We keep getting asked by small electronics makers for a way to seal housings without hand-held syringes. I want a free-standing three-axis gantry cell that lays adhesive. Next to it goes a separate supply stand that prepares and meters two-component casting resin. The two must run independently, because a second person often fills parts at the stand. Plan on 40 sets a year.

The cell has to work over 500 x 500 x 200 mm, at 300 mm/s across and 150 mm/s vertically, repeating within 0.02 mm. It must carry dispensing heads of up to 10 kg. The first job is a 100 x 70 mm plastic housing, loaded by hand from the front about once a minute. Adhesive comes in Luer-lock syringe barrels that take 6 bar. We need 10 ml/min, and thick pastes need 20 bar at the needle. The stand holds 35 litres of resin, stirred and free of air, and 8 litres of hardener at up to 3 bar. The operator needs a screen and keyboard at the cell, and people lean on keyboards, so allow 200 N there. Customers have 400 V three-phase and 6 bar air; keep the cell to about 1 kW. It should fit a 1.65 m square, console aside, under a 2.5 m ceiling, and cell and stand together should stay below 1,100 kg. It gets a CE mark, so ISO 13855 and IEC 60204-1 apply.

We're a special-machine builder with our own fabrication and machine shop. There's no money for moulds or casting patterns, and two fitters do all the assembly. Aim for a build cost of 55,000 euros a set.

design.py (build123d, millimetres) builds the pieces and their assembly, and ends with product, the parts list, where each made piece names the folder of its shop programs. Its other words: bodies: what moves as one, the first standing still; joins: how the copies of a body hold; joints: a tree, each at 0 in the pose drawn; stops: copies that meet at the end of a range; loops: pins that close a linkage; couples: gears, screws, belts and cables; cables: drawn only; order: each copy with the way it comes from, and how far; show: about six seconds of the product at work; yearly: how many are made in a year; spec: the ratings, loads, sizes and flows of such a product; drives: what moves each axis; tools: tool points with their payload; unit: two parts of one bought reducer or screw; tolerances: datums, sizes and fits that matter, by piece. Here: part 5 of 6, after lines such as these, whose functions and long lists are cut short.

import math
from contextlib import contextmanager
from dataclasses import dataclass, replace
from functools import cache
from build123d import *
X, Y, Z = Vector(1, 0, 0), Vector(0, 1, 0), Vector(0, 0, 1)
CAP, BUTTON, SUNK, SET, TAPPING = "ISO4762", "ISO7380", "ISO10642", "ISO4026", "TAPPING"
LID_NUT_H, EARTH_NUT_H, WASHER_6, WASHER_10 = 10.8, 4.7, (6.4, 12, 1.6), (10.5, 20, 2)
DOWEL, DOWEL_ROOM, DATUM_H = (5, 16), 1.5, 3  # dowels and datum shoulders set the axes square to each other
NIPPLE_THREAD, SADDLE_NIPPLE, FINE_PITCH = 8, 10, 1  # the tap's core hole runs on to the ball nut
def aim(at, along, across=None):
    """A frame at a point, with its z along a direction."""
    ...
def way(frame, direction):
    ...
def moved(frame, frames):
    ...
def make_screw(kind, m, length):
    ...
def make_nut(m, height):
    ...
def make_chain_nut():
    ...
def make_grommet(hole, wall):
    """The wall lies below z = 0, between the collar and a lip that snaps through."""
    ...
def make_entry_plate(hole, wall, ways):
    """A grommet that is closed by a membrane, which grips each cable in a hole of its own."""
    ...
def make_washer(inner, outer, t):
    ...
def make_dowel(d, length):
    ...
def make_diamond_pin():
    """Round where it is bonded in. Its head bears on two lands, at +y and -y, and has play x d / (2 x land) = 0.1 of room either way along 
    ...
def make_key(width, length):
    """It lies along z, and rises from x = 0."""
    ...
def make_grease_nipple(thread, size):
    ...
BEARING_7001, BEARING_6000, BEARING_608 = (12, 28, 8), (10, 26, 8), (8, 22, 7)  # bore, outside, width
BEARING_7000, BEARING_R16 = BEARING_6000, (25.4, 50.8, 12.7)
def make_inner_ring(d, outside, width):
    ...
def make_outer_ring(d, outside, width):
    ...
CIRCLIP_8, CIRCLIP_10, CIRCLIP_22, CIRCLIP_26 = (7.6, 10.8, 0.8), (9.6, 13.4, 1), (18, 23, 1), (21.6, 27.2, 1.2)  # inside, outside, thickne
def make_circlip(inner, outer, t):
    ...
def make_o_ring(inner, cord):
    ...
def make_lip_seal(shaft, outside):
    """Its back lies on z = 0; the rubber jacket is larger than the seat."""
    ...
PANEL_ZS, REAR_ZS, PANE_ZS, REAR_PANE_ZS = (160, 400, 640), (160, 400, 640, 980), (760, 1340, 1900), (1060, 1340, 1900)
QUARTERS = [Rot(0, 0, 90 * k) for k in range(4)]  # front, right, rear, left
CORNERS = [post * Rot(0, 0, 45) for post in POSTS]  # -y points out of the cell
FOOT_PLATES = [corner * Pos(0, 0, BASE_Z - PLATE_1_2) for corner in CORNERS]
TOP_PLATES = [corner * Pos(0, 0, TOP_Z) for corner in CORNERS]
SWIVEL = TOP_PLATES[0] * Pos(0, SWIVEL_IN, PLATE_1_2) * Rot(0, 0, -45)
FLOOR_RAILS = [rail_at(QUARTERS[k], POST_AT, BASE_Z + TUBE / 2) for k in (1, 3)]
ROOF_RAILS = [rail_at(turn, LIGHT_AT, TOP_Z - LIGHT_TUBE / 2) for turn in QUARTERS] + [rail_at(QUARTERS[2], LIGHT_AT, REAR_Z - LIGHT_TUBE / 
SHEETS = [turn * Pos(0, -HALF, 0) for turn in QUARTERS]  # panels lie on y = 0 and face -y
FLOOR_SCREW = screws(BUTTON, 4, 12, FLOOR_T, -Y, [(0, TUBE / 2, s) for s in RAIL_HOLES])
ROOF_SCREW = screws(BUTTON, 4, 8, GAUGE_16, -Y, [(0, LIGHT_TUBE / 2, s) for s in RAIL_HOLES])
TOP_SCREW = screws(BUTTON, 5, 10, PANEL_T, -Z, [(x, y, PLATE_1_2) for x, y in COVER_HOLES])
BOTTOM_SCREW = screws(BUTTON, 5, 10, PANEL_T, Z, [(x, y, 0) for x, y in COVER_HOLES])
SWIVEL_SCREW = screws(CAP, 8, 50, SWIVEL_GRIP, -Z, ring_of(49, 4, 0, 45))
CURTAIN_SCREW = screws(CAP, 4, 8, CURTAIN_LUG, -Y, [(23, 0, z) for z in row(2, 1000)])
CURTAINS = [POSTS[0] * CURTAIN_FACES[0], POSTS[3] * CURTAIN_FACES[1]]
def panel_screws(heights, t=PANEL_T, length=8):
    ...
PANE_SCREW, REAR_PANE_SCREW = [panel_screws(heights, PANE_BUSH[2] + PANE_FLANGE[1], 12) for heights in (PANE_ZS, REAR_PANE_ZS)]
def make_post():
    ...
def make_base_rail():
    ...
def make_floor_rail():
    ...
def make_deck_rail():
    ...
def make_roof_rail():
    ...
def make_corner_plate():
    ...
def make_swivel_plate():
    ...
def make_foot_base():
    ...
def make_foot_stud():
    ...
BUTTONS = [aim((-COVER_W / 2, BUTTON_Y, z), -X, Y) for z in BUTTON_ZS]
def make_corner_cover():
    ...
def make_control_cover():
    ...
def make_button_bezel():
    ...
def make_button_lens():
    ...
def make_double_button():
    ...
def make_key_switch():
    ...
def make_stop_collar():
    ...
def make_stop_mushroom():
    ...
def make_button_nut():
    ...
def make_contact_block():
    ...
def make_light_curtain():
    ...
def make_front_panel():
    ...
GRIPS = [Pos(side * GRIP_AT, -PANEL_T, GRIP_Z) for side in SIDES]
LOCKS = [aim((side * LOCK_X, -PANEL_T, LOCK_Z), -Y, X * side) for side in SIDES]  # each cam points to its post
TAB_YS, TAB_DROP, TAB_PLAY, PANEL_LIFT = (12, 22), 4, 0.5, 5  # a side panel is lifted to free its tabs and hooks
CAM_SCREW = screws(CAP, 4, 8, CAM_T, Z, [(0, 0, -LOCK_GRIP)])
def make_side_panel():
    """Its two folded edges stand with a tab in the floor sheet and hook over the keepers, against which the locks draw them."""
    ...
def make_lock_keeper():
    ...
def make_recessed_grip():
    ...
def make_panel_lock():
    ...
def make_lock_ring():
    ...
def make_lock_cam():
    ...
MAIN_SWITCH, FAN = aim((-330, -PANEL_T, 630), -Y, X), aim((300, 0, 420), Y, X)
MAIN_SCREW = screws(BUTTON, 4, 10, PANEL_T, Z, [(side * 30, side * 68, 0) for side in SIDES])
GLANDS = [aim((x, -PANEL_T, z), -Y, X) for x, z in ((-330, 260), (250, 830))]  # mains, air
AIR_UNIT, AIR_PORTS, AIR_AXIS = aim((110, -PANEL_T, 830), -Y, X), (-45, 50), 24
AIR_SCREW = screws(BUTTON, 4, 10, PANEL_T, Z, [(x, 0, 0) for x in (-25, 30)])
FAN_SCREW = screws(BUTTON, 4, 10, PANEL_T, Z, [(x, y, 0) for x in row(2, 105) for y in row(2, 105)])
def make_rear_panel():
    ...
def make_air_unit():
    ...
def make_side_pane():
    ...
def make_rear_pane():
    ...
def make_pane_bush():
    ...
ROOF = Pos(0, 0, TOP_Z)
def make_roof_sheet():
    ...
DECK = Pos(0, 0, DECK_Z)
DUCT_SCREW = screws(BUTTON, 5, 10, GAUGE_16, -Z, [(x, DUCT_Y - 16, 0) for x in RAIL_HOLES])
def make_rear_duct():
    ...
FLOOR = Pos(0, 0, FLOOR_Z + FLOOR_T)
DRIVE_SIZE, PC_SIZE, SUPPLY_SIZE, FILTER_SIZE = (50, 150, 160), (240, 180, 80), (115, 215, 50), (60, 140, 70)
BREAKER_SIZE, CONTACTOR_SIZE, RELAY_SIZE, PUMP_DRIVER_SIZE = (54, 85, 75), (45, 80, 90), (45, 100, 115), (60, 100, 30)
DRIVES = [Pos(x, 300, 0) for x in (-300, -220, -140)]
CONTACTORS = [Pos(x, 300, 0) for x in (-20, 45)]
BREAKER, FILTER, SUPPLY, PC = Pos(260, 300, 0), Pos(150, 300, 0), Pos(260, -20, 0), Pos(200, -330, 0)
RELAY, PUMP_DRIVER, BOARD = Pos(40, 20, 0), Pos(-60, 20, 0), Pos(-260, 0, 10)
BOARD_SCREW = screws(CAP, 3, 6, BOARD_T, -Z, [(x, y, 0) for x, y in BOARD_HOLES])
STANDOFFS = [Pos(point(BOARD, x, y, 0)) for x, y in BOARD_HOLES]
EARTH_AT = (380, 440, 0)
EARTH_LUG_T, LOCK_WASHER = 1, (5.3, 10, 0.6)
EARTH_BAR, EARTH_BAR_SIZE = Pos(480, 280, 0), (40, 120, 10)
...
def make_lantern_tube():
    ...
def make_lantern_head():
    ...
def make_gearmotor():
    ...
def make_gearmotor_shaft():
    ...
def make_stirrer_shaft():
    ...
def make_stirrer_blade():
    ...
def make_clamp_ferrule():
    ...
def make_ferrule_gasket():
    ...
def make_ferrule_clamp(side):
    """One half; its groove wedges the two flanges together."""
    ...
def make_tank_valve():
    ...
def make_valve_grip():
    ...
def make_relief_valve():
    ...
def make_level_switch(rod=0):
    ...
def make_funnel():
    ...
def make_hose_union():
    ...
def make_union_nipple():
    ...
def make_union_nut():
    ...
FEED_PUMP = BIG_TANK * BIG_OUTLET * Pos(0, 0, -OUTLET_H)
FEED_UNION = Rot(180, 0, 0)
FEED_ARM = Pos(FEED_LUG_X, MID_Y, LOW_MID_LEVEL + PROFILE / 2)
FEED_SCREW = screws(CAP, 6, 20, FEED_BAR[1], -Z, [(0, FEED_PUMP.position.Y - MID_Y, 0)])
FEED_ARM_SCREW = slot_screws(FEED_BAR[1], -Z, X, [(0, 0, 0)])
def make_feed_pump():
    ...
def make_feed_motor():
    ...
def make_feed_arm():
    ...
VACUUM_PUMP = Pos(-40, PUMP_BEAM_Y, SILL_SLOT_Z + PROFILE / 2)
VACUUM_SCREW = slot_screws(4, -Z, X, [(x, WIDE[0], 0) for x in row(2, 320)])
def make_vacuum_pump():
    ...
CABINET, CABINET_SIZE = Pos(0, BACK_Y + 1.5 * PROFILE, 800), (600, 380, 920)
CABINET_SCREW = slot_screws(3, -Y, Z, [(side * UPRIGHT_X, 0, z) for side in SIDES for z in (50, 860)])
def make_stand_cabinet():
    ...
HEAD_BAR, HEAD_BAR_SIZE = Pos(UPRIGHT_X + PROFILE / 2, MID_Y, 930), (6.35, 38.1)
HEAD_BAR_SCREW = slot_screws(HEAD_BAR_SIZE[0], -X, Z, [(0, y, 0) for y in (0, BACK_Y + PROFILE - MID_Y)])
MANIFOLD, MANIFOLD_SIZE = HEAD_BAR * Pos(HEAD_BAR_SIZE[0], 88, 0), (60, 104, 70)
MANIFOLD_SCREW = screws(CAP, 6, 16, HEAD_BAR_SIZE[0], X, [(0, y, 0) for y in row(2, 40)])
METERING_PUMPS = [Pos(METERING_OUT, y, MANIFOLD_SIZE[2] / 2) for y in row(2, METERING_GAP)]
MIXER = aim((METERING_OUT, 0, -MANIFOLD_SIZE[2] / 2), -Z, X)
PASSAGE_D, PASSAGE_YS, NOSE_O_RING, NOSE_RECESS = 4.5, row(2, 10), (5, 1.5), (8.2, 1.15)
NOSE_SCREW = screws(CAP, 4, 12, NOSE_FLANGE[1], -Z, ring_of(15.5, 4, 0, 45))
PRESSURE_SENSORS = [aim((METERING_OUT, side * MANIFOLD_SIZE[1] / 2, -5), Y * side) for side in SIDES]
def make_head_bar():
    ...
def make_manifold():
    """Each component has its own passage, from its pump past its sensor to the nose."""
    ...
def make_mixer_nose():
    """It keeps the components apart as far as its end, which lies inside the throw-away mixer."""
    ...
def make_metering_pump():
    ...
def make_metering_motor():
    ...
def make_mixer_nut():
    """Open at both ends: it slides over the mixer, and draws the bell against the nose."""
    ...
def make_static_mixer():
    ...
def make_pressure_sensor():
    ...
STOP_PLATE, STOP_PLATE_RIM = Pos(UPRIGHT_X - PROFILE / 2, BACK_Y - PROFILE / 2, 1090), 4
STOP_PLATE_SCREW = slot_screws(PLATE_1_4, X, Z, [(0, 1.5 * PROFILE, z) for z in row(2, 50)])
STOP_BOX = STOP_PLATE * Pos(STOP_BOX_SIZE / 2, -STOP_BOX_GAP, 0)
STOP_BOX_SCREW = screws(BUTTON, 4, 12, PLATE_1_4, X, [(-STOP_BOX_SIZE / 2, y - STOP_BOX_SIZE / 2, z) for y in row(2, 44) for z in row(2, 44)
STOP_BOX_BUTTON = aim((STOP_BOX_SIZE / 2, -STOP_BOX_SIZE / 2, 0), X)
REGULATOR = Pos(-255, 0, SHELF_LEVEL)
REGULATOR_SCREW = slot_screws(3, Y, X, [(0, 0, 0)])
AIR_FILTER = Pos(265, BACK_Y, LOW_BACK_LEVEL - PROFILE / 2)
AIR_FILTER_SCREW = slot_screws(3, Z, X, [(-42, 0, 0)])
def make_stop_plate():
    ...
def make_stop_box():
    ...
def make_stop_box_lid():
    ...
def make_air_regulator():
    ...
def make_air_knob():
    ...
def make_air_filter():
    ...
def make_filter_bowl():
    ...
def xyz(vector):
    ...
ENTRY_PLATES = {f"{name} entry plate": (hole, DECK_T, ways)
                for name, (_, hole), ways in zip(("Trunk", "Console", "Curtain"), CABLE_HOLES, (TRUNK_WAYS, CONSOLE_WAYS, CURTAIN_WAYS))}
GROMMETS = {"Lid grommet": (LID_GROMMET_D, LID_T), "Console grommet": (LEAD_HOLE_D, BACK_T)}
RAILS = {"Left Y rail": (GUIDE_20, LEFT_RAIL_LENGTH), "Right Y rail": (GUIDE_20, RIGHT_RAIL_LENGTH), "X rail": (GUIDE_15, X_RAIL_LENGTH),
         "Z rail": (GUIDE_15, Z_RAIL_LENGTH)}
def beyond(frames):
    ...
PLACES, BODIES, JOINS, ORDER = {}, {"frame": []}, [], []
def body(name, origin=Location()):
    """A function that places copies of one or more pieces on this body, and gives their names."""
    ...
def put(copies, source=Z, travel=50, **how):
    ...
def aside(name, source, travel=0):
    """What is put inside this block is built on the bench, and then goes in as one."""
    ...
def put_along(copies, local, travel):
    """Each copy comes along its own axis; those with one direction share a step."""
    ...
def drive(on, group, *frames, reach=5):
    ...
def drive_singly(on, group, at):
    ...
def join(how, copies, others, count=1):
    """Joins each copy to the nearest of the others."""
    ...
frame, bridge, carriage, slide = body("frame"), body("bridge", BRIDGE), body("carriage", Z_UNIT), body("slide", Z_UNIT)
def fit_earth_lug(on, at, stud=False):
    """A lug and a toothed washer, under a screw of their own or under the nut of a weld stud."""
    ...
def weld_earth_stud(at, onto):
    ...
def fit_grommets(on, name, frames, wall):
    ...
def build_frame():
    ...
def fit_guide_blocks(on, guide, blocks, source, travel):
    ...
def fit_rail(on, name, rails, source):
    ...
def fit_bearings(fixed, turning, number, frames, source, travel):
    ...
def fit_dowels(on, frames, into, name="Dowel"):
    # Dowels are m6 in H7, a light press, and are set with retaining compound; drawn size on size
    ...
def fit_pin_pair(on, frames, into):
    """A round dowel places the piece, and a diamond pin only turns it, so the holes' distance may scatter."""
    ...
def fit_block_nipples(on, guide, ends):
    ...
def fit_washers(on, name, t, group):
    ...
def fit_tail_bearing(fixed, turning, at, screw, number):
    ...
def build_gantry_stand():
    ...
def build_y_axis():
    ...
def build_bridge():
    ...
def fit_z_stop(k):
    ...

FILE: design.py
def build_z_unit():
    turning, rotor = body("Z screw", Z_UNIT), body("Z motor rotor", Z_UNIT)
    fit_pin_pair(body("carriage"), moved(SADDLE, RIB_DOWELS), "Saddle-1")
    with aside("carriage", -Y, 50):
        put(carriage("Carriage plate"))
        fit_guide_blocks(carriage, GUIDE_15, Z_BLOCKS, -Y, 40)
        drive(carriage, Z_BLOCK_SCREW, *Z_BLOCKS)
        fit_block_nipples(carriage, GUIDE_15, [at * QUARTERS[2] for at in Z_BLOCKS])
        put_along(carriage("Grease nipple", Z_NIPPLE), Z, 10)
        put(carriage("Z nut bracket", Z_NUT), -Y)
        drive(carriage, Z_BRACKET_SCREW, Z_NUT)
        fit_z_stop(1)
        put(carriage("Chain mast"), Y)
        drive(carriage, MAST_SCREW)
    drive(body("carriage"), RIB_SCREW, SADDLE)
    with aside("Z body", Z, 420):
        put(slide("Z head plate"))
        fit_bearings(slide, turning, "7000", fixed_rings(Z_DRIVE)[::-1], -Z, 30)
        put(slide("Z bearing cap", Z_DRIVE), -Z, 30)
        drive(slide, Z_CAP_SCREW, Z_DRIVE)
        with aside("Z motor", -Z, 400):
            motor = put(slide("Z motor", Z_MOTOR) + rotor("Z motor shaft", Z_MOTOR))
            join("press", put_along(rotor("Motor key", Z_MOTOR * MOTOR_KEY_AT), X, 10), motor[1:])
            put(rotor("Motor pulley", MOTOR_PULLEY))
            drive(rotor, PULLEY_SCREWS[1], MOTOR_PULLEY)
        drive(slide, MOTOR_SCREW, Z_MOTOR)
        fit_dowels(slide, beyond(HEAD_DOWELS), "Z head plate-1")
        put(slide("Z rail bar", *Z_BARS), -Z, 20)
        drive(slide, HEAD_SCREW, *Z_BARS)
        fit_rail(slide, "Z rail", [bar * Z_RAIL for bar in Z_BARS], Y)
    put(turning("Short ball screw", Z_DRIVE) + carriage("Short ball nut", Z_NUT), -Z, 420)
    drive(carriage, nut_screws(SHORT_SCREW), Z_NUT)
    put(turning("Short lock nut", Z_DRIVE))
    fit_tail_bearing(slide, turning, Z_DRIVE, SHORT_SCREW, "608")
    put(slide("Z tail block"), -Z, 100)
    drive(slide, Z_TAIL_SCREW, *Z_BARS)
    fit_z_stop(0)
    join("press", put_along(turning("Screw key", Z_DRIVE * SCREW_KEY_AT), X, 10), ["Short ball screw-1"])
    put(turning("Screw pulley", SCREW_PULLEY))
    drive(turning, PULLEY_SCREWS[0], SCREW_PULLEY)
    put(slide("Belt", SCREW_PULLEY), in_place="wound")  # an endless belt, laid over the two pulleys
    put(slide("Idler post", IDLER) + body("Z idler", Z_UNIT)("Idler roller", IDLER))
    drive(slide, IDLER_SCREW, IDLER)
    put(slide("Belt box", Pos(0, 0, HEAD_T)))
    put(slide("Belt lid", Pos(0, 0, HEAD_T + BOX_H)))
    drive(slide, LID_SCREW)
    fit_grommets(slide, "Lid grommet", [Pos(*LID_CABLES, HEAD_T + BOX_H + LID_T)], "Belt lid-1")
    fit_pin_pair(slide, FACE_DOWELS, "Z tail block-1")
    put(slide("Slide plate"), -Y)
    drive(slide, FACE_SCREWS[0] + FACE_SCREWS[1])
    put(carriage("Cable guard"), -Y, 130)
    drive(carriage, GUARD_SCREW)


def build_pump():
    case, rotor = body("slide", PUMP), body("pump rotor", PUMP)
    fit_pin_pair(slide, TOOL_DOWELS, "Slide plate-1")
    with aside("pump bracket", -Y, 50):
        put(slide("Pump plate"))
        fit_pin_pair(case, CLAMP_DOWELS, "Pump plate-1")
        put(case("Clamp block"), -Y)
        drive(case, CLAMP_BACK_SCREW)
    put(slide("Syringe strap"), -Y)
    for group in (PUMP_PLATE_SCREW, STRAP_SCREW):
        fit_washers(slide, "Small washer", WASHER_6[2], group)
        drive(slide, group)
    clip = put(case("Syringe clip", CLIP), -Y)
    drive(case, CLIP_SCREW, CLIP)
    with aside("pump", -Y, 100):
        housing = put(case("Pump bearing housing"))
        join("press", put(case("Pump seal", Pos(0, 0, PUMP_SEAL_TOP) * Rot(180, 0, 0))), housing)
        put(case("Circlip 22", Pos(0, 0, PUMP_SEAL_TOP)))
        with aside("pump shaft", Z, 180):
            put(rotor("Pump shaft"))
            fit_bearings(case, rotor, "6000", fixed_rings(Pos(0, 0, PUMP_BEARING_Z + BEARING_PAIR)), -Z, 80)
            put(rotor("Circlip 10", Pos(0, 0, PUMP_BEARING_Z - CIRCLIP_10[2])), -Z, 70)
            put(rotor("Pump rotor"), -Z, 15)
            fit_dowels(rotor, [ROTOR_PIN_AT], "Pump shaft-1", "Rotor pin")
        put(case("Circlip 26", Pos(0, 0, PUMP_BEARING_Z + BEARING_PAIR)), Z, 30)
        put(case("O-ring 30", Pos(0, 0, BEARING_Z - (SPIGOT + SOCKET) / 2)), -Z, 110)
        put(case("Inlet housing", INLET), -Z, 120)
        put(case("O-ring 24", Pos(0, 0, INLET_Z + (SPIGOT + SOCKET) / 2)), -Z, 70)
        with aside("stator", -Z, 70):
            put(case("Stator housing"))
            put(case("Pump stator"), -Z, 70)
        put(case("O-ring 23", Pos(0, 0, STATOR_Z + (SPIGOT + SOCKET) / 2)), -Z, 20)
        put(case("Pump nozzle"), -Z, 20)
        put(case("Needle lock"), -Z, 15)
        put(case("Needle"), -Z, 15)
        with aside("pump drive", Z, 30):
            put(case("Motor tube"))
            put(case("Gear motor") + rotor("Gear motor shaft"), Z, 120)
            drive(case, GEAR_MOTOR_SCREW)
        put(case("Pump cap"))
        for plug, at in zip(("Encoder plug", "Pump plug"), PLUGS):
            put(case(("Pump socket", plug), at), Z, 15)
        put_along(case("Purge elbow", PURGE) + case("Bleed valve", HIGH_BLEED, INLET * LOW_BLEED), Z, 10)
        fitting = put_along(case("Inlet fitting", INLET), X, 15)
        elbow = put_along(case("Feed elbow", INLET), X, 20)
        join("crimp", elbow, fitting)  # here and at the adapter, a nut swages a ferrule onto the tube
        join("crimp", put(case("Luer adapter", SYRINGE)), elbow)
    put(case("Clamp bar"), -Y)
    drive(case, CLAMP_SCREW)
    join("clamp", ["Clamp block-1", "Clamp bar-1"], ["Inlet housing-1"])
    syringe = join("clamp", put(case("Syringe", SYRINGE), Z, 100), clip)
    cap = put(case("Syringe cap", SYRINGE), Z, 25, turn={"at": xyz((PUMP * SYRINGE).position), "axis": xyz(Z), "angle": 90})
    join("press", cap, syringe)  # the bayonet bears the pressure; only the O-ring on the cap's plug presses


CHAINS = {"X": (X_CHAIN, X_SLOPES, "bridge", "carriage"), "Y": (Y_CHAIN, Y_SLOPES, "frame", "bridge")}


def chain_bodies(axis):
    frames, _, start, end = CHAINS[axis]
    return [start] + [f"{axis} chain {k}" for k in range(1, len(frames) - 1)] + [end]


def fit_chain(axis):
    frames, bodies = CHAINS[axis][0], chain_bodies(axis)
    names = ["fixed run"] + ["link"] * (len(frames) - 3) + ["upper run", "end link"]
    for on, name, at in zip(bodies, names, frames):
        put(body(on)(f"{axis} chain {name}", at), in_place="opened")  # the links' cheeks spring over the pins
    for end, side in ((0, -1), (-1, 1)):
        drive(body(bodies[end]), chain_screws(side), frames[end])
        put_along(body(bodies[end])("Chain nut", *[mouth * Rot(180, 0, 0) for mouth in chain_screws(side).on(frames[end]).mouths]), Z, 12)


def build_table():
    put(frame("Pedestal", DECK * PEDESTAL), X, 200)
    drive(frame, PEDESTAL_SCREW, DECK * PEDESTAL)
    table = put(frame("Table", DECK * TABLE), Z, 20)
    drive(frame, TABLE_SCREW, DECK * TABLE)
    put(frame("Needle cleaner", DECK * TABLE * CLEANER), Z, 20)
    drive(frame, lug_screws(CLEANER_SIZE), DECK * TABLE * CLEANER)
    join("rests", put(frame("Workpiece", DECK * TABLE * Pos(*NEST, TABLE_SIZE[2] - NEST_DEEP)), Z, 20), table)


def build_electrics():
    floor = body("frame", FLOOR)
    with aside("electrical plate", [Z * 10, X * 1300]):
        put(floor("Floor sheet"))
        units = floor("Servo drive", *DRIVES) + floor("Contactor", *CONTACTORS) + floor("Breaker", BREAKER) + floor("Mains filter", FILTER)
        put(units + floor("Power supply", SUPPLY) + floor("Industrial PC", PC) + floor("Safety relay", RELAY) + floor("Pump driver", PUMP_DRIVER)
            + floor("Earth bar", EARTH_BAR))
        drive(floor, UNIT_SCREW)
        put(floor("Standoff", *STANDOFFS))
        put(floor("Interface board", BOARD))
        drive(floor, BOARD_SCREW, BOARD)
        fit_earth_lug(floor, Pos(EARTH_AT))
    for rail in FLOOR_RAILS:
        drive(frame, FLOOR_SCREW, rail)
    for name, (at, _) in zip(ENTRY_PLATES, CABLE_HOLES):
        fit_grommets(frame, name, [DECK * Pos(*at)], "Deck-1")
    put(frame("Rear duct", DECK), [Y * -15, Z * 20, X * 1200])
    drive(frame, DUCT_SCREW, DECK)
    drive(frame, ROOF_SCREW, ROOF_RAILS[4])


def fit_switch(on, pieces, at):
    switch = put_along(on(pieces, at), Z, 30)
    put_along(on("Button nut", at), -Z, 30)
    join("snap", put_along(on("Contact block", at), -Z, 15), switch[:1])  # its latch is not drawn


CONTROLS = ["Double button", "Key switch", ("Amber button", "Amber lens")] + [("White button", "White lens")] * 3 + [("Stop collar", "Stop mushroom")]


def put_panel(name, at):
    panel = put(frame(name, at))
    weld_earth_stud(at * PANEL_STUD, panel)
    fit_earth_lug(frame, at * PANEL_STUD, stud=True)
    return panel


def build_covers():
    put_along(frame("Light curtain", *CURTAINS), Y, 30)
    drive(frame, CURTAIN_SCREW, *CURTAINS)
    for name, at in (("right panel", SHEETS[1]), ("left panel", SHEETS[3])):
        locks = [at * lock for lock in LOCKS]
        with aside(name, [Z * (TAB_DROP + TAB_PLAY), way(at, -Y) * 50]):
            panel = put_panel("Side panel", at)
            join("snap", put_along(frame("Recessed grip", *[at * grip for grip in GRIPS]), -Y, 30), panel)
            put_along(frame("Panel lock", *locks), Z, 40)
            put_along(frame("Lock ring", *locks), -Z, 40)
        for lock in locks:  # through the open front and rear
            put(frame("Lock cam", lock), [way(lock, -Z) * 150, way(lock, X) * 300])
        drive(frame, CAM_SCREW, *locks)
    with aside("front panel", -Y, 50):
        put_panel("Front panel", SHEETS[0])
    drive(frame, panel_screws(PANEL_ZS), SHEETS[0])
    rear = body("frame", SHEETS[2])
    with aside("rear panel", Y, 60):
        put_panel("Rear panel", SHEETS[2])
        put_along(rear("Main switch", MAIN_SWITCH), Z, 20)
        drive(rear, MAIN_SCREW, MAIN_SWITCH)
        put_along(rear("Gland", *GLANDS), Z, 20)
        put_along(rear("Gland nut", *GLANDS), -Z, 20)
        put_along(rear("Fan", FAN), Z, 20)
        drive(rear, FAN_SCREW, FAN)
        put_along(rear("Air unit", AIR_UNIT), Z, 20)
        drive(rear, AIR_SCREW, AIR_UNIT)
    drive(rear, panel_screws(REAR_ZS))
    for name, at, group in zip(("Side pane", "Rear pane", "Clear side pane"), SHEETS[1:], (PANE_SCREW, REAR_PANE_SCREW, PANE_SCREW)):
        put_along(frame(name, at), -Y, 50)
        put_along(frame("Pane bush", *group.on(at).mouths), Z, 20)
        drive(frame, group, at)
    put(frame("Roof sheet", ROOF))
    drive(frame, ROOF_SCREW, *ROOF_RAILS[:4])
    with aside("control cover", way(CORNERS[0], -Y), 120):
        put(frame("Control cover", CORNERS[0]))
        for pieces, at in zip(CONTROLS, BUTTONS):
            fit_switch(frame, pieces, CORNERS[0] * at)
    put_along(frame("Corner cover", *CORNERS[1:3]) + frame("Red corner cover", CORNERS[3]), -Y, 120)
    drive(frame, TOP_SCREW, *TOP_PLATES)
    drive(frame, BOTTOM_SCREW, *FOOT_PLATES)

def build_console():
    arm, console, desk = body("console", ARM), body("console", CONSOLE), body("console", CONSOLE * DESK)
    with aside("swivel", Z, 50):
        base = put(frame("Swivel base", SWIVEL))
        join("press", put_along(frame("Stop pin", *[SWIVEL * at for at in STOP_PINS]), Z, 20), base)  # m6 in H7, drawn size on size
    drive(frame, SWIVEL_SCREW, SWIVEL)
    with aside("arm", Z, 120):
        hub = put(arm("Swivel hub"))
        riser = join("weld", put(arm("Arm riser", Pos(0, 0, HUB_TOP))), hub)
        boom = join("weld", put(arm("Arm boom", aim((0, 0, ARM_AXIS_Z), X, -Z))), riser)
        drop = join("weld", put(arm("Drop tube", Pos(ARM_REACH, 0, DROP_END)), -Z), boom)
        join("weld", put(console("Drop plate"), -Z), drop)
        join("press", put(arm("Swivel bush"), -Z, 90), hub)
    for name in ("Friction pad", "Friction spring"):
        put_along(arm(name, FRICTION), Z, 40)
    drive(arm, FRICTION_SCREW)
    drive(arm, STOP_SCREW)
    front = way(CONSOLE, -Y)
    put(console("Console back"), -Z)
    drive(console, HANGER_SCREW)
    fit_grommets(console, "Console grommet", [aim((0, MONITOR_YS[1] + BACK_T, z), Y) for z in LEAD_HOLES], "Console back-1")
    put(console(("Monitor", "Screen")), front)
    drive(console, VESA_SCREW)
    with aside("keyboard tray", way(CONSOLE * DESK, -Y), 250):
        put(desk("Keyboard tray"))
        put_along(desk("Tray handle"), -Y, 20)
        drive(desk, HANDLE_SCREW)
        holder = put_along(desk("Pendant holder", HOLDER), X, 20)
        drive(desk, HOLDER_SCREW)
    put_along(desk(("Keyboard", "Keys")), -Y, 200)
    drive(desk, KEYBOARD_SCREW)
    join("rests", put_along(desk("Pendant", HOLDER), Z, 120), holder)


stand = body("frame", SUPPLY_STAND)
SLOT_SCREWS = [TRAY_SCREWS[0].on(*DRIP_TRAYS), TRAY_SCREWS[1].on(*DRIP_TRAYS), SHELF_SCREW.on(SHELF_PLATE),
               BEARER_SCREW.on(*BIG_BEARERS, *SMALL_BEARERS), FEED_ARM_SCREW.on(FEED_ARM), VACUUM_SCREW.on(VACUUM_PUMP),
               CABINET_SCREW.on(CABINET), HEAD_BAR_SCREW.on(HEAD_BAR), STOP_PLATE_SCREW.on(STOP_PLATE), REGULATOR_SCREW.on(REGULATOR),
               AIR_FILTER_SCREW.on(AIR_FILTER)]


def fit_profile(name, frames, source, travel):
    """Each profile takes its slot nuts and end screws on the bench, and slides into the slots of those before it."""
    length, cores, ends, _ = PROFILES[name]
    for at in frames:
        local = [(mouth, (at.inverse() * mouth).position) for group in SLOT_SCREWS for mouth in group.mouths]
        nuts = [mouth for mouth, p in local if abs(p.X) < PROFILE / 2 + 1 and abs(p.Y) < PROFILE / 2 + cores[-1] + 1 and 0 < p.Z < length]
        with aside(f"{name} {len(PLACES.get(name.capitalize(), [])) + 1}", source, travel):
            put(stand(name.capitalize(), at))
            if nuts:
                put(stand("Slot nut", *nuts), way(at, Z), length)
            if ends:
                drive(stand, ends, at)


def build_stand():
    fit_profile("sill", SILLS, Z, 100)
    fit_profile("pump beam", [PUMP_BEAM], Y, 350)
    fit_profile("mid upright", MID_UPRIGHTS, -Y, 500)
    fit_profile("front upright", FRONT_UPRIGHTS, -Y, 100)
    fit_profile("back upright", BACK_UPRIGHTS, Y, 450)
    fit_profile("cross rail", CROSS_RAILS, Z, 1400)
    fit_profile("side rail", SIDE_RAILS, Z, 500)
    for name, profile, frames in (("End cap", "front upright", FRONT_UPRIGHTS), ("End cap", "mid upright", MID_UPRIGHTS),
                                  ("Wide end cap", "back upright", BACK_UPRIGHTS), ("Wide end cap", "sill", SILLS)):
        for k, at in enumerate(frames, 1):
            ends = [at * Pos(0, 0, PROFILES[profile][0])] + ([at * Rot(0, 180, 0)] if profile == "sill" else [])
            join("press", put_along(stand(name, *ends), Z, 15), [f"{profile.capitalize()}-{k}"])
    put(stand("Drip tray", *DRIP_TRAYS), -Y, 850)
    drive(stand, TRAY_SCREWS[0] + TRAY_SCREWS[1], *DRIP_TRAYS)
    shelf = put(stand("Shelf plate", SHELF_PLATE))
    drive(stand, SHELF_SCREW, SHELF_PLATE)
    put(stand("Big bearer", *BIG_BEARERS) + stand("Small bearer", *SMALL_BEARERS))
    drive(stand, BEARER_SCREW, *BIG_BEARERS, *SMALL_BEARERS)
    fit_earth_lug(stand, BIG_BEARERS[1] * BEARER_EARTH)
    join("rests", put(stand(("Controller", "Controller bezel", "Controller screen"), CONTROLLER))[:1], shelf)
    for pieces, at, group, source in (("Vacuum pump", VACUUM_PUMP, VACUUM_SCREW, Y),
                                      (("Air regulator", "Air knob"), REGULATOR, REGULATOR_SCREW, -Y),
                                      (("Air filter", "Filter bowl"), AIR_FILTER, AIR_FILTER_SCREW, -Z)):
        put(stand(pieces, at), source, 100)
        drive(stand, group, at)
    join("press", ["Air knob-1"], ["Air regulator-1"])  # the knob comes on the regulator's spindle
    with aside("stop box", -X, 100):
        put(stand("Stop plate", STOP_PLATE))
        put(stand(("Stop box", "Stop box lid"), STOP_BOX), X, 20)
        drive(stand, STOP_BOX_SCREW, STOP_BOX)
    drive(stand, STOP_PLATE_SCREW, STOP_PLATE)
    put(stand(("Stop collar", "Stop mushroom"), STOP_BOX * STOP_BOX_BUTTON), X, 30)


def build_tank(size, tank, at, bottom, outlet):
    on = body("frame", SUPPLY_STAND * at)
    put(on("Tank spacer", *[Pos(x, y, -SPACER_H) for x, y, _ in bolt_points(tank, True)]))
    with aside(f"{size.lower()} tank", Z, 1400):
        shell = put(on(f"{size} shell"))
        join("weld", put(on(f"{size} flange")), shell)
        end = join("weld", put(on(bottom, outlet), -Z), shell)
        join("weld", put(on("Tank outlet", outlet), -Z), end)
        join("weld", put_along(on("Weld socket", *level_switches(tank)), Z, 20), shell)
    put(on(f"{size} gasket"))
    return on


def bolt_lid(on, tank):
    drive(on, tank_bolts(tank))
    drive(on, lid_bolts(tank))
    for mouth in lid_bolts(tank).mouths:
        put(on("Lid nut", mouth * Pos(0, 0, -LID_NUT_H)), -Z, 15)


def build_tanks():
    big, stirrer = build_tank("Big", BIG, BIG_TANK, "Tank cone", BIG_OUTLET), body("stirrer", SUPPLY_STAND * BIG_TANK)
    with aside("stirrer lid", Z, 1200):
        put(big("Big lid"))
        put(big("O-ring 57", LANTERN * Pos(0, 0, O_RING_RECESS / 2)))
        with aside("lantern", Z, 20):
            foot = put(big("Lantern foot", LANTERN))
            tube = join("weld", put(big("Lantern tube", LANTERN)), foot)
            join("weld", put(big("Lantern head", GEARMOTOR)), tube)
            fit_bearings(big, stirrer, "R16", [LANTERN * Pos(0, 0, STIRRER_BEARING_Z)], -Z, 30)
            join("press", put(big("Stirrer seal", LANTERN * Pos(0, 0, O_RING_RECESS)), -Z, 15), foot)  # its lip faces the air, as the tank is under vacuum
        drive_singly(big, LANTERN_SCREW, LANTERN)
        put(big("Stirrer motor", GEARMOTOR) + stirrer("Stirrer motor shaft", GEARMOTOR), Z, 60)
        drive_singly(big, GEARMOTOR_SCREW, GEARMOTOR)
        with aside("stirrer", -Z, 320):
            shaft = put(stirrer("Stirrer shaft"))
            join("weld", put(stirrer("Stirrer blade", Location(), Rot(0, 0, 180)), -Z, 450), shaft)
        join("glue", ["Inner ring R16-1"], shaft)  # with retaining compound
        drive(stirrer, STIRRER_SCREW, GEARMOTOR)
    bolt_lid(big, BIG)
    put(big("Relief valve", Pos(*RELIEF_AT, LID_TOP)) + big("Level probe", Pos(*PROBE_AT, LID_TOP)), Z, PROBE_LENGTH + 5)
    put_along(big("Level switch", LOW_SWITCH), Z, 20)
    port = Pos(*VALVE_AT, LID_TOP)
    ferrule, _, valve = [put(big(pieces, port), Z, 15) for pieces in ("Clamp ferrule", "Ferrule gasket", ("Tank valve", "Valve grip"))]
    halves = put(big("Rear ferrule clamp", port), Y, 26) + put(big("Front ferrule clamp", port), -Y, 26)
    drive(big, FERRULE_SCREW, port)
    join("clamp", halves, ferrule + valve[:1], 2)
    put(stand("Union nipple", FEED_PUMP * FEED_UNION), -Z, 15)
    put(stand(("Feed pump", "Feed motor"), FEED_PUMP) + stand("Feed union nut", FEED_PUMP * FEED_UNION), -Z, 15)
    put(stand("Feed arm", FEED_ARM), Z, 20)
    drive(stand, FEED_ARM_SCREW, FEED_ARM)
    drive(stand, FEED_SCREW, FEED_ARM)
    small = build_tank("Small", SMALL, SMALL_TANK, "Tank dish", SMALL_OUTLET)
    put(small("Small lid"))
    bolt_lid(small, SMALL)
    put(small("Funnel", Pos(*FUNNEL_AT, LID_TOP)) + small("Relief valve", Pos(*SMALL_RELIEF_AT, LID_TOP)), Z, 15)
    low, full = small("Level switch", *LEVEL_SWITCHES)
    put_along([low] + small("Hose union", SMALL_OUTLET * Pos(0, 0, -OUTLET_H) * Rot(180, 0, 0)), Z, 20)
    put([full], [way(LEVEL_SWITCHES[1], Z) * 20, Z * -150, X * -300])  # in from the left, under the side rail, and up behind it


def build_metering_head():
    head = body("frame", SUPPLY_STAND * MANIFOLD)
    with aside("metering head", X, 100):
        put(stand("Head bar", HEAD_BAR))
        put(head("Manifold"), X)
        drive(head, MANIFOLD_SCREW)
        for at in METERING_PUMPS:
            put(head("Union nipple", at), Z, 15)
            put(head(("Metering pump", "Metering motor", "Metering union nut"), at), Z, 15)
        put(head("O-ring 5", *[MIXER * Pos(0, y, NOSE_RECESS[1] / 2) for y in PASSAGE_YS]), -Z, 10)
        put(head("Mixer nose", MIXER), -Z, 10)
        drive(head, NOSE_SCREW, MIXER)
    drive(stand, HEAD_BAR_SCREW, HEAD_BAR)
    put_along(head("Pressure sensor", *PRESSURE_SENSORS) + head("Static mixer", MIXER), Z, 15)
    put_along(head("Mixer nut", MIXER), Z, 390)


build_frame()
with aside("gantry", X, 1300):
    build_gantry_stand()
    build_y_axis()
    fit_pin_pair(bridge, BEAM_DOWELS, "Right shoe-1")
    with aside("bridge", Z, 100):
        build_bridge()
    drive(bridge, BEAM_SCREWS[0] + BEAM_SCREWS[1])
    build_z_unit()
    build_pump()
    fit_chain("X")
    fit_chain("Y")
fit_washers(frame, "Washer", WASHER_10[2], STAND_SCREW.on(*FOOT_BARS))
drive(frame, STAND_SCREW, *FOOT_BARS)
build_table()
build_electrics()
build_covers()
build_console()
build_stand()
build_tanks()
build_metering_head()
put(stand("Stand cabinet", CABINET), Y, 100)
drive(stand, CABINET_SCREW, CABINET)


if __name__ == "__main__":
    assembly = Compound(children=[
        *[at * make_post() for at in PLACES["Post"]],  # Post
        *[at * make_floor_rail() for at in PLACES["Floor rail"]],  # Floor rail
        *[at * make_base_rail() for at in PLACES["Base rail"]],  # Base rail
        *[at * make_earth_stud() for at in PLACES["Earth stud"]],  # Earth stud
        *[at * make_lock_keeper() for at in PLACES["Lock keeper"]],  # Lock keeper
        *[at * make_deck_rail() for at in PLACES["Deck rail"]],  # Deck rail
        *[at * make_roof_rail() for at in PLACES["Roof rail"]],  # Roof rail
        *[at * make_corner_plate() for at in PLACES["Corner plate"]],  # Corner plate
        *[at * make_swivel_plate() for at in PLACES["Swivel plate"]],  # Swivel plate
        *[at * make_foot_base() for at in PLACES["Foot base"]],  # Foot base
        *[at * make_foot_stud() for at in PLACES["Foot stud"]],  # Foot stud
        *[at * make_deck() for at in PLACES["Deck"]],  # Deck
        *[at * make_deck_seal() for at in PLACES["Deck seal"]],  # Deck seal
        *[at * make_earth_lug() for at in PLACES["Earth lug"]],  # Earth lug
        *[at * make_washer(*LOCK_WASHER) for at in PLACES["Toothed washer"]],  # Toothed washer
        *[at * make_nut(5, EARTH_NUT_H) for at in PLACES["Earth nut"]],  # Earth nut
        *[at * make_foot_bar() for at in PLACES["Foot bar"]],  # Foot bar
        *[at * make_portal_foot() for at in PLACES["Portal foot"]],  # Portal foot
        *[at * make_portal() for at in PLACES["Portal"]],  # Portal
        *[at * make_gusset() for at in PLACES["Gusset"]],  # Gusset
        *[at * make_left_shelf() for at in PLACES["Left shelf"]],  # Left shelf
        *[at * make_right_shelf() for at in PLACES["Right shelf"]],  # Right shelf
        *[at * make_rail(*RAILS["Left Y rail"]) for at in PLACES["Left Y rail"]],  # Left Y rail
        *[at * make_rail(*RAILS["Right Y rail"]) for at in PLACES["Right Y rail"]],  # Right Y rail
        *[at * make_guide_block(GUIDE_20) for at in PLACES["Guide block 20"]],  # Guide block 20
        *[at * make_guide_seal(GUIDE_20) for at in PLACES["Guide seal 20"]],  # Guide seal 20
        *[at * make_grease_nipple(BLOCK_NIPPLE, 5.5) for at in PLACES["Block nipple"]],  # Block nipple
        *[at * make_grease_nipple(NIPPLE_THREAD, 9) for at in PLACES["Grease nipple"]],  # Grease nipple
        *[at * make_grease_nipple(SADDLE_NIPPLE, 11) for at in PLACES["Saddle nipple"]],  # Saddle nipple
        *[at * make_y_stop() for at in PLACES["Y stop"]],  # Y stop
        *[at * make_stop_bolt() for at in PLACES["Stop bolt"]],  # Stop bolt
        *[at * make_buffer() for at in PLACES["Buffer"]],  # Buffer
        *[at * make_limit_switch() for at in PLACES["Limit switch"]],  # Limit switch
        *[at * make_left_shoe() for at in PLACES["Left shoe"]],  # Left shoe
        *[at * make_right_shoe() for at in PLACES["Right shoe"]],  # Right shoe
        *[at * make_grease_block() for at in PLACES["Grease block"]],  # Grease block
        *[at * make_dowel(*DOWEL) for at in PLACES["Dowel"]],  # Dowel
        *[at * make_diamond_pin() for at in PLACES["Diamond pin"]],  # Diamond pin
        *[at * make_drive_block() for at in PLACES["Drive block"]],  # Drive block
        *[at * make_ball_screw(LONG_SCREW) for at in PLACES["Long ball screw"]],  # Long ball screw
        *[at * make_ball_nut(LONG_SCREW) for at in PLACES["Long ball nut"]],  # Long ball nut
        *[at * make_bearing_cap() for at in PLACES["Bearing cap"]],  # Bearing cap
        *[at * make_outer_ring(*BEARING_7001) for at in PLACES["Outer ring 7001"]],  # Outer ring 7001
        *[at * make_inner_ring(*BEARING_7001) for at in PLACES["Inner ring 7001"]],  # Inner ring 7001
        *[at * make_lock_nut(LONG_SCREW.fixed[0]) for at in PLACES["Long lock nut"]],  # Long lock nut
        *[at * make_y_nut_bracket() for at in PLACES["Y nut bracket"]],  # Y nut bracket
        *[at * make_outer_ring(*BEARING_6000) for at in PLACES["Outer ring 6000"]],  # Outer ring 6000
        *[at * make_inner_ring(*BEARING_6000) for at in PLACES["Inner ring 6000"]],  # Inner ring 6000
        *[at * make_circlip(*CIRCLIP_10) for at in PLACES["Circlip 10"]],  # Circlip 10
        *[at * make_tail_block() for at in PLACES["Tail block"]],  # Tail block
        *[at * make_coupling() for at in PLACES["Coupling"]],  # Coupling
        *[at * make_servo_shaft() for at in PLACES["Y motor shaft"]],  # Y motor shaft
        *[at * make_servo(MOTOR_400) for at in PLACES["Y motor"]],  # Y motor
        *[at * make_y_chain_tray() for at in PLACES["Y chain tray"]],  # Y chain tray
        *[at * make_beam() for at in PLACES["Beam"]],  # Beam
        *[at * make_dowel(*RAIL_PIN) for at in PLACES["Rail pin"]],  # Rail pin
        *[at * make_rail(*RAILS["X rail"]) for at in PLACES["X rail"]],  # X rail
        *[at * make_guide_block(GUIDE_15) for at in PLACES["Guide block 15"]],  # Guide block 15
        *[at * make_guide_seal(GUIDE_15) for at in PLACES["Guide seal 15"]],  # Guide seal 15
        *[at * make_saddle() for at in PLACES["Saddle"]],  # Saddle
        *[at * make_tail_bar() for at in PLACES["Tail bar"]],  # Tail bar
        *[at * make_end_bar() for at in PLACES["End bar"]],  # End bar
        *[at * make_servo_shaft() for at in PLACES["X motor shaft"]],  # X motor shaft
        *[at * make_servo(MOTOR_200) for at in PLACES["X motor"]],  # X motor
        *[at * make_bridge_cover() for at in PLACES["Bridge cover"]],  # Bridge cover
        *[at * make_x_chain_tray() for at in PLACES["X chain tray"]],  # X chain tray
        *[at * make_carriage_plate() for at in PLACES["Carriage plate"]],  # Carriage plate
        *[at * make_z_nut_bracket() for at in PLACES["Z nut bracket"]],  # Z nut bracket
        *[at * make_z_stop() for at in PLACES["Z stop"]],  # Z stop
        *[at * make_chain_mast() for at in PLACES["Chain mast"]],  # Chain mast
        *[at * make_z_head_plate() for at in PLACES["Z head plate"]],  # Z head plate
        *[at * make_outer_ring(*BEARING_7000) for at in PLACES["Outer ring 7000"]],  # Outer ring 7000
        *[at * make_inner_ring(*BEARING_7000) for at in PLACES["Inner ring 7000"]],  # Inner ring 7000
        *[at * make_z_bearing_cap() for at in PLACES["Z bearing cap"]],  # Z bearing cap
        *[at * make_servo(MOTOR_BRAKE) for at in PLACES["Z motor"]],  # Z motor
        *[at * make_servo_shaft(keyed=True) for at in PLACES["Z motor shaft"]],  # Z motor shaft
        *[at * make_key(*MOTOR_KEY) for at in PLACES["Motor key"]],  # Motor key
        *[at * make_motor_pulley() for at in PLACES["Motor pulley"]],  # Motor pulley
        *[at * make_z_rail_bar() for at in PLACES["Z rail bar"]],  # Z rail bar
        *[at * make_rail(*RAILS["Z rail"]) for at in PLACES["Z rail"]],  # Z rail
        *[at * make_ball_screw(SHORT_SCREW) for at in PLACES["Short ball screw"]],  # Short ball screw
        *[at * make_ball_nut(SHORT_SCREW) for at in PLACES["Short ball nut"]],  # Short ball nut
        *[at * make_lock_nut(SHORT_SCREW.fixed[0]) for at in PLACES["Short lock nut"]],  # Short lock nut
        *[at * make_outer_ring(*BEARING_608) for at in PLACES["Outer ring 608"]],  # Outer ring 608
        *[at * make_inner_ring(*BEARING_608) for at in PLACES["Inner ring 608"]],  # Inner ring 608
        *[at * make_circlip(*CIRCLIP_8) for at in PLACES["Circlip 8"]],  # Circlip 8
        *[at * make_z_tail_block() for at in PLACES["Z tail block"]],  # Z tail block
        *[at * make_key(*SCREW_KEY) for at in PLACES["Screw key"]],  # Screw key
        *[at * make_screw_pulley() for at in PLACES["Screw pulley"]],  # Screw pulley
        *[at * make_belt() for at in PLACES["Belt"]],  # Belt
        *[at * make_idler_post() for at in PLACES["Idler post"]],  # Idler post
        *[at * make_idler_roller() for at in PLACES["Idler roller"]],  # Idler roller
        *[at * make_belt_box() for at in PLACES["Belt box"]],  # Belt box
        *[at * make_belt_lid() for at in PLACES["Belt lid"]],  # Belt lid
        *[at * make_grommet(*GROMMETS["Lid grommet"]) for at in PLACES["Lid grommet"]],  # Lid grommet
        *[at * make_slide_plate() for at in PLACES["Slide plate"]],  # Slide plate
        *[at * make_cable_guard() for at in PLACES["Cable guard"]],  # Cable guard
        *[at * make_pump_plate() for at in PLACES["Pump plate"]],  # Pump plate
        *[at * make_clamp_block() for at in PLACES["Clamp block"]],  # Clamp block
        *[at * make_syringe_strap() for at in PLACES["Syringe strap"]],  # Syringe strap
        *[at * make_washer(*WASHER_6) for at in PLACES["Small washer"]],  # Small washer
        *[at * make_syringe_clip() for at in PLACES["Syringe clip"]],  # Syringe clip
        *[at * make_pump_bearing_housing() for at in PLACES["Pump bearing housing"]],  # Pump bearing housing
        *[at * make_pump_shaft() for at in PLACES["Pump shaft"]],  # Pump shaft
        *[at * make_circlip(*CIRCLIP_26) for at in PLACES["Circlip 26"]],  # Circlip 26
        *[at * make_lip_seal(BEARING_6000[0], PUMP_SEAL_D) for at in PLACES["Pump seal"]],  # Pump seal
        *[at * make_circlip(*CIRCLIP_22) for at in PLACES["Circlip 22"]],  # Circlip 22
        *[at * make_pump_rotor() for at in PLACES["Pump rotor"]],  # Pump rotor
        *[at * make_dowel(*ROTOR_PIN) for at in PLACES["Rotor pin"]],  # Rotor pin
        *[at * make_o_ring(30, 2) for at in PLACES["O-ring 30"]],  # O-ring 30
        *[at * make_inlet_housing() for at in PLACES["Inlet housing"]],  # Inlet housing
        *[at * make_o_ring(24, 2) for at in PLACES["O-ring 24"]],  # O-ring 24
        *[at * make_stator_housing() for at in PLACES["Stator housing"]],  # Stator housing
        *[at * make_pump_stator() for at in PLACES["Pump stator"]],  # Pump stator
        *[at * make_o_ring(23, 2) for at in PLACES["O-ring 23"]],  # O-ring 23
        *[at * make_pump_nozzle() for at in PLACES["Pump nozzle"]],  # Pump nozzle
        *[at * make_needle_lock() for at in PLACES["Needle lock"]],  # Needle lock
        *[at * make_needle() for at in PLACES["Needle"]],  # Needle
        *[at * make_motor_tube() for at in PLACES["Motor tube"]],  # Motor tube
        *[at * make_gear_motor() for at in PLACES["Gear motor"]],  # Gear motor
        *[at * make_gear_motor_shaft() for at in PLACES["Gear motor shaft"]],  # Gear motor shaft
        *[at * make_pump_cap() for at in PLACES["Pump cap"]],  # Pump cap
        *[at * make_pump_socket() for at in PLACES["Pump socket"]],  # Pump socket
        *[at * make_pump_plug() for at in PLACES["Pump plug"]],  # Pump plug
        *[at * make_encoder_plug() for at in PLACES["Encoder plug"]],  # Encoder plug
        *[at * make_bleed_valve() for at in PLACES["Bleed valve"]],  # Bleed valve
        *[at * make_purge_elbow() for at in PLACES["Purge elbow"]],  # Purge elbow
        *[at * make_inlet_fitting() for at in PLACES["Inlet fitting"]],  # Inlet fitting
        *[at * make_feed_elbow() for at in PLACES["Feed elbow"]],  # Feed elbow
        *[at * make_luer_adapter() for at in PLACES["Luer adapter"]],  # Luer adapter
        *[at * make_clamp_bar() for at in PLACES["Clamp bar"]],  # Clamp bar
        *[at * make_syringe() for at in PLACES["Syringe"]],  # Syringe

        *[at * make_syringe_cap() for at in PLACES["Syringe cap"]],  # Syringe cap
        *[at * make_chain_links(X_CHAIN_W, X_FIXED_LINKS, -1) for at in PLACES["X chain fixed run"]],  # X chain fixed run
        *[at * make_chain_links(X_CHAIN_W) for at in PLACES["X chain link"]],  # X chain link
        *[at * make_chain_links(X_CHAIN_W, X_RUN_LINKS) for at in PLACES["X chain upper run"]],  # X chain upper run
        *[at * make_chain_links(X_CHAIN_W, 1, 1) for at in PLACES["X chain end link"]],  # X chain end link
        *[at * make_chain_nut() for at in PLACES["Chain nut"]],  # Chain nut
        *[at * make_chain_links(Y_CHAIN_W, Y_FIXED_LINKS, -1) for at in PLACES["Y chain fixed run"]],  # Y chain fixed run
        *[at * make_chain_links(Y_CHAIN_W) for at in PLACES["Y chain link"]],  # Y chain link
        *[at * make_chain_links(Y_CHAIN_W, Y_RUN_LINKS) for at in PLACES["Y chain upper run"]],  # Y chain upper run
        *[at * make_chain_links(Y_CHAIN_W, 1, 1) for at in PLACES["Y chain end link"]],  # Y chain end link
        *[at * make_washer(*WASHER_10) for at in PLACES["Washer"]],  # Washer
        *[at * make_pedestal() for at in PLACES["Pedestal"]],  # Pedestal
        *[at * make_table() for at in PLACES["Table"]],  # Table
        *[at * make_needle_cleaner() for at in PLACES["Needle cleaner"]],  # Needle cleaner
        *[at * make_workpiece() for at in PLACES["Workpiece"]],  # Workpiece
        *[at * make_floor_sheet() for at in PLACES["Floor sheet"]],  # Floor sheet
        *[at * make_cabinet_unit(DRIVE_SIZE, 8) for at in PLACES["Servo drive"]],  # Servo drive
        *[at * make_cabinet_unit(CONTACTOR_SIZE) for at in PLACES["Contactor"]],  # Contactor
        *[at * make_cabinet_unit(BREAKER_SIZE) for at in PLACES["Breaker"]],  # Breaker
        *[at * make_cabinet_unit(FILTER_SIZE) for at in PLACES["Mains filter"]],  # Mains filter
        *[at * make_cabinet_unit(SUPPLY_SIZE, 10) for at in PLACES["Power supply"]],  # Power supply
        *[at * make_cabinet_unit(PC_SIZE, 12) for at in PLACES["Industrial PC"]],  # Industrial PC
        *[at * make_cabinet_unit(RELAY_SIZE) for at in PLACES["Safety relay"]],  # Safety relay
        *[at * make_cabinet_unit(PUMP_DRIVER_SIZE, 5) for at in PLACES["Pump driver"]],  # Pump driver
        *[at * make_cabinet_unit(EARTH_BAR_SIZE) for at in PLACES["Earth bar"]],  # Earth bar
        *[at * make_standoff() for at in PLACES["Standoff"]],  # Standoff
        *[at * make_interface_board() for at in PLACES["Interface board"]],  # Interface board
        *[at * make_entry_plate(*ENTRY_PLATES["Trunk entry plate"]) for at in PLACES["Trunk entry plate"]],  # Trunk entry plate
        *[at * make_entry_plate(*ENTRY_PLATES["Console entry plate"]) for at in PLACES["Console entry plate"]],  # Console entry plate
        *[at * make_entry_plate(*ENTRY_PLATES["Curtain entry plate"]) for at in PLACES["Curtain entry plate"]],  # Curtain entry plate
        *[at * make_air_unit() for at in PLACES["Air unit"]],  # Air unit
        *[at * make_rear_duct() for at in PLACES["Rear duct"]],  # Rear duct
        *[at * make_light_curtain() for at in PLACES["Light curtain"]],  # Light curtain
        *[at * make_side_panel() for at in PLACES["Side panel"]],  # Side panel
        *[at * make_recessed_grip() for at in PLACES["Recessed grip"]],  # Recessed grip
        *[at * make_panel_lock() for at in PLACES["Panel lock"]],  # Panel lock
        *[at * make_lock_ring() for at in PLACES["Lock ring"]],  # Lock ring
        *[at * make_lock_cam() for at in PLACES["Lock cam"]],  # Lock cam
        *[at * make_front_panel() for at in PLACES["Front panel"]],  # Front panel
        *[at * make_rear_panel() for at in PLACES["Rear panel"]],  # Rear panel
        *[at * make_main_switch() for at in PLACES["Main switch"]],  # Main switch
        *[at * make_button_nut() for at in PLACES["Button nut"]],  # Button nut
        *[at * make_contact_block() for at in PLACES["Contact block"]],  # Contact block
        *[at * make_gland() for at in PLACES["Gland"]],  # Gland
        *[at * make_gland_nut() for at in PLACES["Gland nut"]],  # Gland nut
        *[at * make_fan() for at in PLACES["Fan"]],  # Fan
        *[at * make_side_pane() for at in PLACES["Side pane"]],  # Side pane
        *[at * make_rear_pane() for at in PLACES["Rear pane"]],  # Rear pane
        *[at * make_side_pane() for at in PLACES["Clear side pane"]],  # Clear side pane
        *[at * make_pane_bush() for at in PLACES["Pane bush"]],  # Pane bush
        *[at * make_roof_sheet() for at in PLACES["Roof sheet"]],  # Roof sheet
        *[at * make_control_cover() for at in PLACES["Control cover"]],  # Control cover
        *[at * make_double_button() for at in PLACES["Double button"]],  # Double button
        *[at * make_key_switch() for at in PLACES["Key switch"]],  # Key switch
        *[at * make_button_bezel() for at in PLACES["Amber button"]],  # Amber button
        *[at * make_button_lens() for at in PLACES["Amber lens"]],  # Amber lens
        *[at * make_button_bezel() for at in PLACES["White button"]],  # White button
        *[at * make_button_lens() for at in PLACES["White lens"]],  # White lens
        *[at * make_stop_collar() for at in PLACES["Stop collar"]],  # Stop collar
        *[at * make_stop_mushroom() for at in PLACES["Stop mushroom"]],  # Stop mushroom
        *[at * make_corner_cover() for at in PLACES["Corner cover"]],  # Corner cover
        *[at * make_corner_cover() for at in PLACES["Red corner cover"]],  # Red corner cover
        *[at * make_swivel_base() for at in PLACES["Swivel base"]],  # Swivel base
        *[at * make_dowel(*STOP_PIN) for at in PLACES["Stop pin"]],  # Stop pin
        *[at * make_swivel_hub() for at in PLACES["Swivel hub"]],  # Swivel hub
        *[at * make_arm_riser() for at in PLACES["Arm riser"]],  # Arm riser
        *[at * make_arm_boom() for at in PLACES["Arm boom"]],  # Arm boom
        *[at * make_drop_tube() for at in PLACES["Drop tube"]],  # Drop tube
        *[at * make_drop_plate() for at in PLACES["Drop plate"]],  # Drop plate
        *[at * make_swivel_bush() for at in PLACES["Swivel bush"]],  # Swivel bush
        *[at * make_friction_pad() for at in PLACES["Friction pad"]],  # Friction pad
        *[at * make_friction_spring() for at in PLACES["Friction spring"]],  # Friction spring
        *[at * make_console_back() for at in PLACES["Console back"]],  # Console back
        *[at * make_grommet(*GROMMETS["Console grommet"]) for at in PLACES["Console grommet"]],  # Console grommet
        *[at * make_monitor() for at in PLACES["Monitor"]],  # Monitor
        *[at * make_screen() for at in PLACES["Screen"]],  # Screen
        *[at * make_keyboard_tray() for at in PLACES["Keyboard tray"]],  # Keyboard tray
        *[at * make_tray_handle() for at in PLACES["Tray handle"]],  # Tray handle
        *[at * make_pendant_holder() for at in PLACES["Pendant holder"]],  # Pendant holder
        *[at * make_keyboard() for at in PLACES["Keyboard"]],  # Keyboard
        *[at * make_keys() for at in PLACES["Keys"]],  # Keys
        *[at * make_pendant() for at in PLACES["Pendant"]],  # Pendant
        *[at * make_sill() for at in PLACES["Sill"]],  # Sill
        *[at * make_slot_nut() for at in PLACES["Slot nut"]],  # Slot nut
        *[at * make_pump_beam() for at in PLACES["Pump beam"]],  # Pump beam
        *[at * make_mid_upright() for at in PLACES["Mid upright"]],  # Mid upright
        *[at * make_front_upright() for at in PLACES["Front upright"]],  # Front upright
        *[at * make_back_upright() for at in PLACES["Back upright"]],  # Back upright
        *[at * make_cross_rail() for at in PLACES["Cross rail"]],  # Cross rail
        *[at * make_side_rail() for at in PLACES["Side rail"]],  # Side rail
        *[at * make_end_cap((0,)) for at in PLACES["End cap"]],  # End cap
        *[at * make_end_cap(WIDE) for at in PLACES["Wide end cap"]],  # Wide end cap
        *[at * make_drip_tray() for at in PLACES["Drip tray"]],  # Drip tray
        *[at * make_shelf_plate() for at in PLACES["Shelf plate"]],  # Shelf plate
        *[at * make_big_bearer() for at in PLACES["Big bearer"]],  # Big bearer
        *[at * make_small_bearer() for at in PLACES["Small bearer"]],  # Small bearer
        *[at * make_controller() for at in PLACES["Controller"]],  # Controller
        *[at * make_controller_bezel() for at in PLACES["Controller bezel"]],  # Controller bezel
        *[at * make_controller_screen() for at in PLACES["Controller screen"]],  # Controller screen
        *[at * make_vacuum_pump() for at in PLACES["Vacuum pump"]],  # Vacuum pump
        *[at * make_stop_plate() for at in PLACES["Stop plate"]],  # Stop plate
        *[at * make_stop_box() for at in PLACES["Stop box"]],  # Stop box
        *[at * make_stop_box_lid() for at in PLACES["Stop box lid"]],  # Stop box lid
        *[at * make_air_regulator() for at in PLACES["Air regulator"]],  # Air regulator
        *[at * make_air_knob() for at in PLACES["Air knob"]],  # Air knob
        *[at * make_air_filter() for at in PLACES["Air filter"]],  # Air filter
        *[at * make_filter_bowl() for at in PLACES["Filter bowl"]],  # Filter bowl
        *[at * make_tank_spacer() for at in PLACES["Tank spacer"]],  # Tank spacer
        *[at * make_big_shell() for at in PLACES["Big shell"]],  # Big shell
        *[at * make_big_flange() for at in PLACES["Big flange"]],  # Big flange
        *[at * make_tank_cone() for at in PLACES["Tank cone"]],  # Tank cone
        *[at * make_tank_outlet() for at in PLACES["Tank outlet"]],  # Tank outlet
        *[at * make_big_gasket() for at in PLACES["Big gasket"]],  # Big gasket
        *[at * make_big_lid() for at in PLACES["Big lid"]],  # Big lid
        *[at * make_o_ring(*LANTERN_O_RING) for at in PLACES["O-ring 57"]],  # O-ring 57
        *[at * make_lantern_foot() for at in PLACES["Lantern foot"]],  # Lantern foot
        *[at * make_lantern_tube() for at in PLACES["Lantern tube"]],  # Lantern tube
        *[at * make_lantern_head() for at in PLACES["Lantern head"]],  # Lantern head
        *[at * make_outer_ring(*BEARING_R16) for at in PLACES["Outer ring R16"]],  # Outer ring R16
        *[at * make_inner_ring(*BEARING_R16) for at in PLACES["Inner ring R16"]],  # Inner ring R16
        *[at * make_lip_seal(*BEARING_R16[:2]) for at in PLACES["Stirrer seal"]],  # Stirrer seal
        *[at * make_gearmotor() for at in PLACES["Stirrer motor"]],  # Stirrer motor
        *[at * make_gearmotor_shaft() for at in PLACES["Stirrer motor shaft"]],  # Stirrer motor shaft
        *[at * make_stirrer_shaft() for at in PLACES["Stirrer shaft"]],  # Stirrer shaft
        *[at * make_stirrer_blade() for at in PLACES["Stirrer blade"]],  # Stirrer blade
        *[at * make_nut(12, LID_NUT_H) for at in PLACES["Lid nut"]],  # Lid nut
        *[at * make_clamp_ferrule() for at in PLACES["Clamp ferrule"]],  # Clamp ferrule
        *[at * make_ferrule_gasket() for at in PLACES["Ferrule gasket"]],  # Ferrule gasket
        *[at * make_ferrule_clamp(-1) for at in PLACES["Front ferrule clamp"]],  # Front ferrule clamp
        *[at * make_ferrule_clamp(1) for at in PLACES["Rear ferrule clamp"]],  # Rear ferrule clamp
        *[at * make_tank_valve() for at in PLACES["Tank valve"]],  # Tank valve
        *[at * make_valve_grip() for at in PLACES["Valve grip"]],  # Valve grip
        *[at * make_relief_valve() for at in PLACES["Relief valve"]],  # Relief valve
        *[at * make_level_switch() for at in PLACES["Level switch"]],  # Level switch
        *[at * make_level_switch(PROBE_LENGTH) for at in PLACES["Level probe"]],  # Level probe
        *[at * make_union_nipple() for at in PLACES["Union nipple"]],  # Union nipple
        *[at * make_union_nut() for at in PLACES["Feed union nut"]],  # Feed union nut
        *[at * make_feed_pump() for at in PLACES["Feed pump"]],  # Feed pump
        *[at * make_feed_motor() for at in PLACES["Feed motor"]],  # Feed motor
        *[at * make_feed_arm() for at in PLACES["Feed arm"]],  # Feed arm
        *[at * make_small_shell() for at in PLACES["Small shell"]],  # Small shell
        *[at * make_small_flange() for at in PLACES["Small flange"]],  # Small flange
        *[at * make_tank_dish() for at in PLACES["Tank dish"]],  # Tank dish
        *[at * make_weld_socket() for at in PLACES["Weld socket"]],  # Weld socket
        *[at * make_small_gasket() for at in PLACES["Small gasket"]],  # Small gasket
        *[at * make_small_lid() for at in PLACES["Small lid"]],  # Small lid
        *[at * make_funnel() for at in PLACES["Funnel"]],  # Funnel
        *[at * make_hose_union() for at in PLACES["Hose union"]],  # Hose union
        *[at * make_head_bar() for at in PLACES["Head bar"]],  # Head bar
        *[at * make_manifold() for at in PLACES["Manifold"]],  # Manifold
        *[at * make_metering_pump() for at in PLACES["Metering pump"]],  # Metering pump
        *[at * make_metering_motor() for at in PLACES["Metering motor"]],  # Metering motor
        *[at * make_union_nut() for at in PLACES["Metering union nut"]],  # Metering union nut
        *[at * make_o_ring(*NOSE_O_RING) for at in PLACES["O-ring 5"]],  # O-ring 5
        *[at * make_mixer_nose() for at in PLACES["Mixer nose"]],  # Mixer nose
        *[at * make_pressure_sensor() for at in PLACES["Pressure sensor"]],  # Pressure sensor
        *[at * make_mixer_nut() for at in PLACES["Mixer nut"]],  # Mixer nut
        *[at * make_static_mixer() for at in PLACES["Static mixer"]],  # Static mixer
        *[at * make_stand_cabinet() for at in PLACES["Stand cabinet"]],  # Stand cabinet
        *[at * make_screw(BUTTON, 3, 5) for at in PLACES["Button screw M3x5"]],  # Button screw M3x5
        *[at * make_screw(BUTTON, 4, 8) for at in PLACES["Button screw M4x8"]],  # Button screw M4x8
        *[at * make_screw(BUTTON, 4, 10) for at in PLACES["Button screw M4x10"]],  # Button screw M4x10
        *[at * make_screw(BUTTON, 4, 12) for at in PLACES["Button screw M4x12"]],  # Button screw M4x12
        *[at * make_screw(BUTTON, 4, 16) for at in PLACES["Button screw M4x16"]],  # Button screw M4x16
        *[at * make_screw(BUTTON, 5, 10) for at in PLACES["Button screw M5x10"]],  # Button screw M5x10
        *[at * make_screw(BUTTON, 5, 12) for at in PLACES["Button screw M5x12"]],  # Button screw M5x12
        *[at * make_screw(BUTTON, 5, 14) for at in PLACES["Button screw M5x14"]],  # Button screw M5x14
        *[at * make_screw(BUTTON, 6, 14) for at in PLACES["Button screw M6x14"]],  # Button screw M6x14
        *[at * make_screw(BUTTON, 6, 18) for at in PLACES["Button screw M6x18"]],  # Button screw M6x18
        *[at * make_screw(BUTTON, 6, 20) for at in PLACES["Button screw M6x20"]],  # Button screw M6x20
        *[at * make_screw(BUTTON, 6, 30) for at in PLACES["Button screw M6x30"]],  # Button screw M6x30
        *[at * make_screw(BUTTON, 8, 20) for at in PLACES["Button screw M8x20"]],  # Button screw M8x20
        *[at * make_screw(CAP, 3, 6) for at in PLACES["Cap screw M3x6"]],  # Cap screw M3x6
        *[at * make_screw(CAP, 3, 10) for at in PLACES["Cap screw M3x10"]],  # Cap screw M3x10
        *[at * make_screw(CAP, 3, 12) for at in PLACES["Cap screw M3x12"]],  # Cap screw M3x12
        *[at * make_screw(CAP, 4, 8) for at in PLACES["Cap screw M4x8"]],  # Cap screw M4x8
        *[at * make_screw(CAP, 4, 10) for at in PLACES["Cap screw M4x10"]],  # Cap screw M4x10
        *[at * make_screw(CAP, 4, 12) for at in PLACES["Cap screw M4x12"]],  # Cap screw M4x12
        *[at * make_screw(CAP, 4, 20) for at in PLACES["Cap screw M4x20"]],  # Cap screw M4x20
        *[at * make_screw(CAP, 4, 25) for at in PLACES["Cap screw M4x25"]],  # Cap screw M4x25
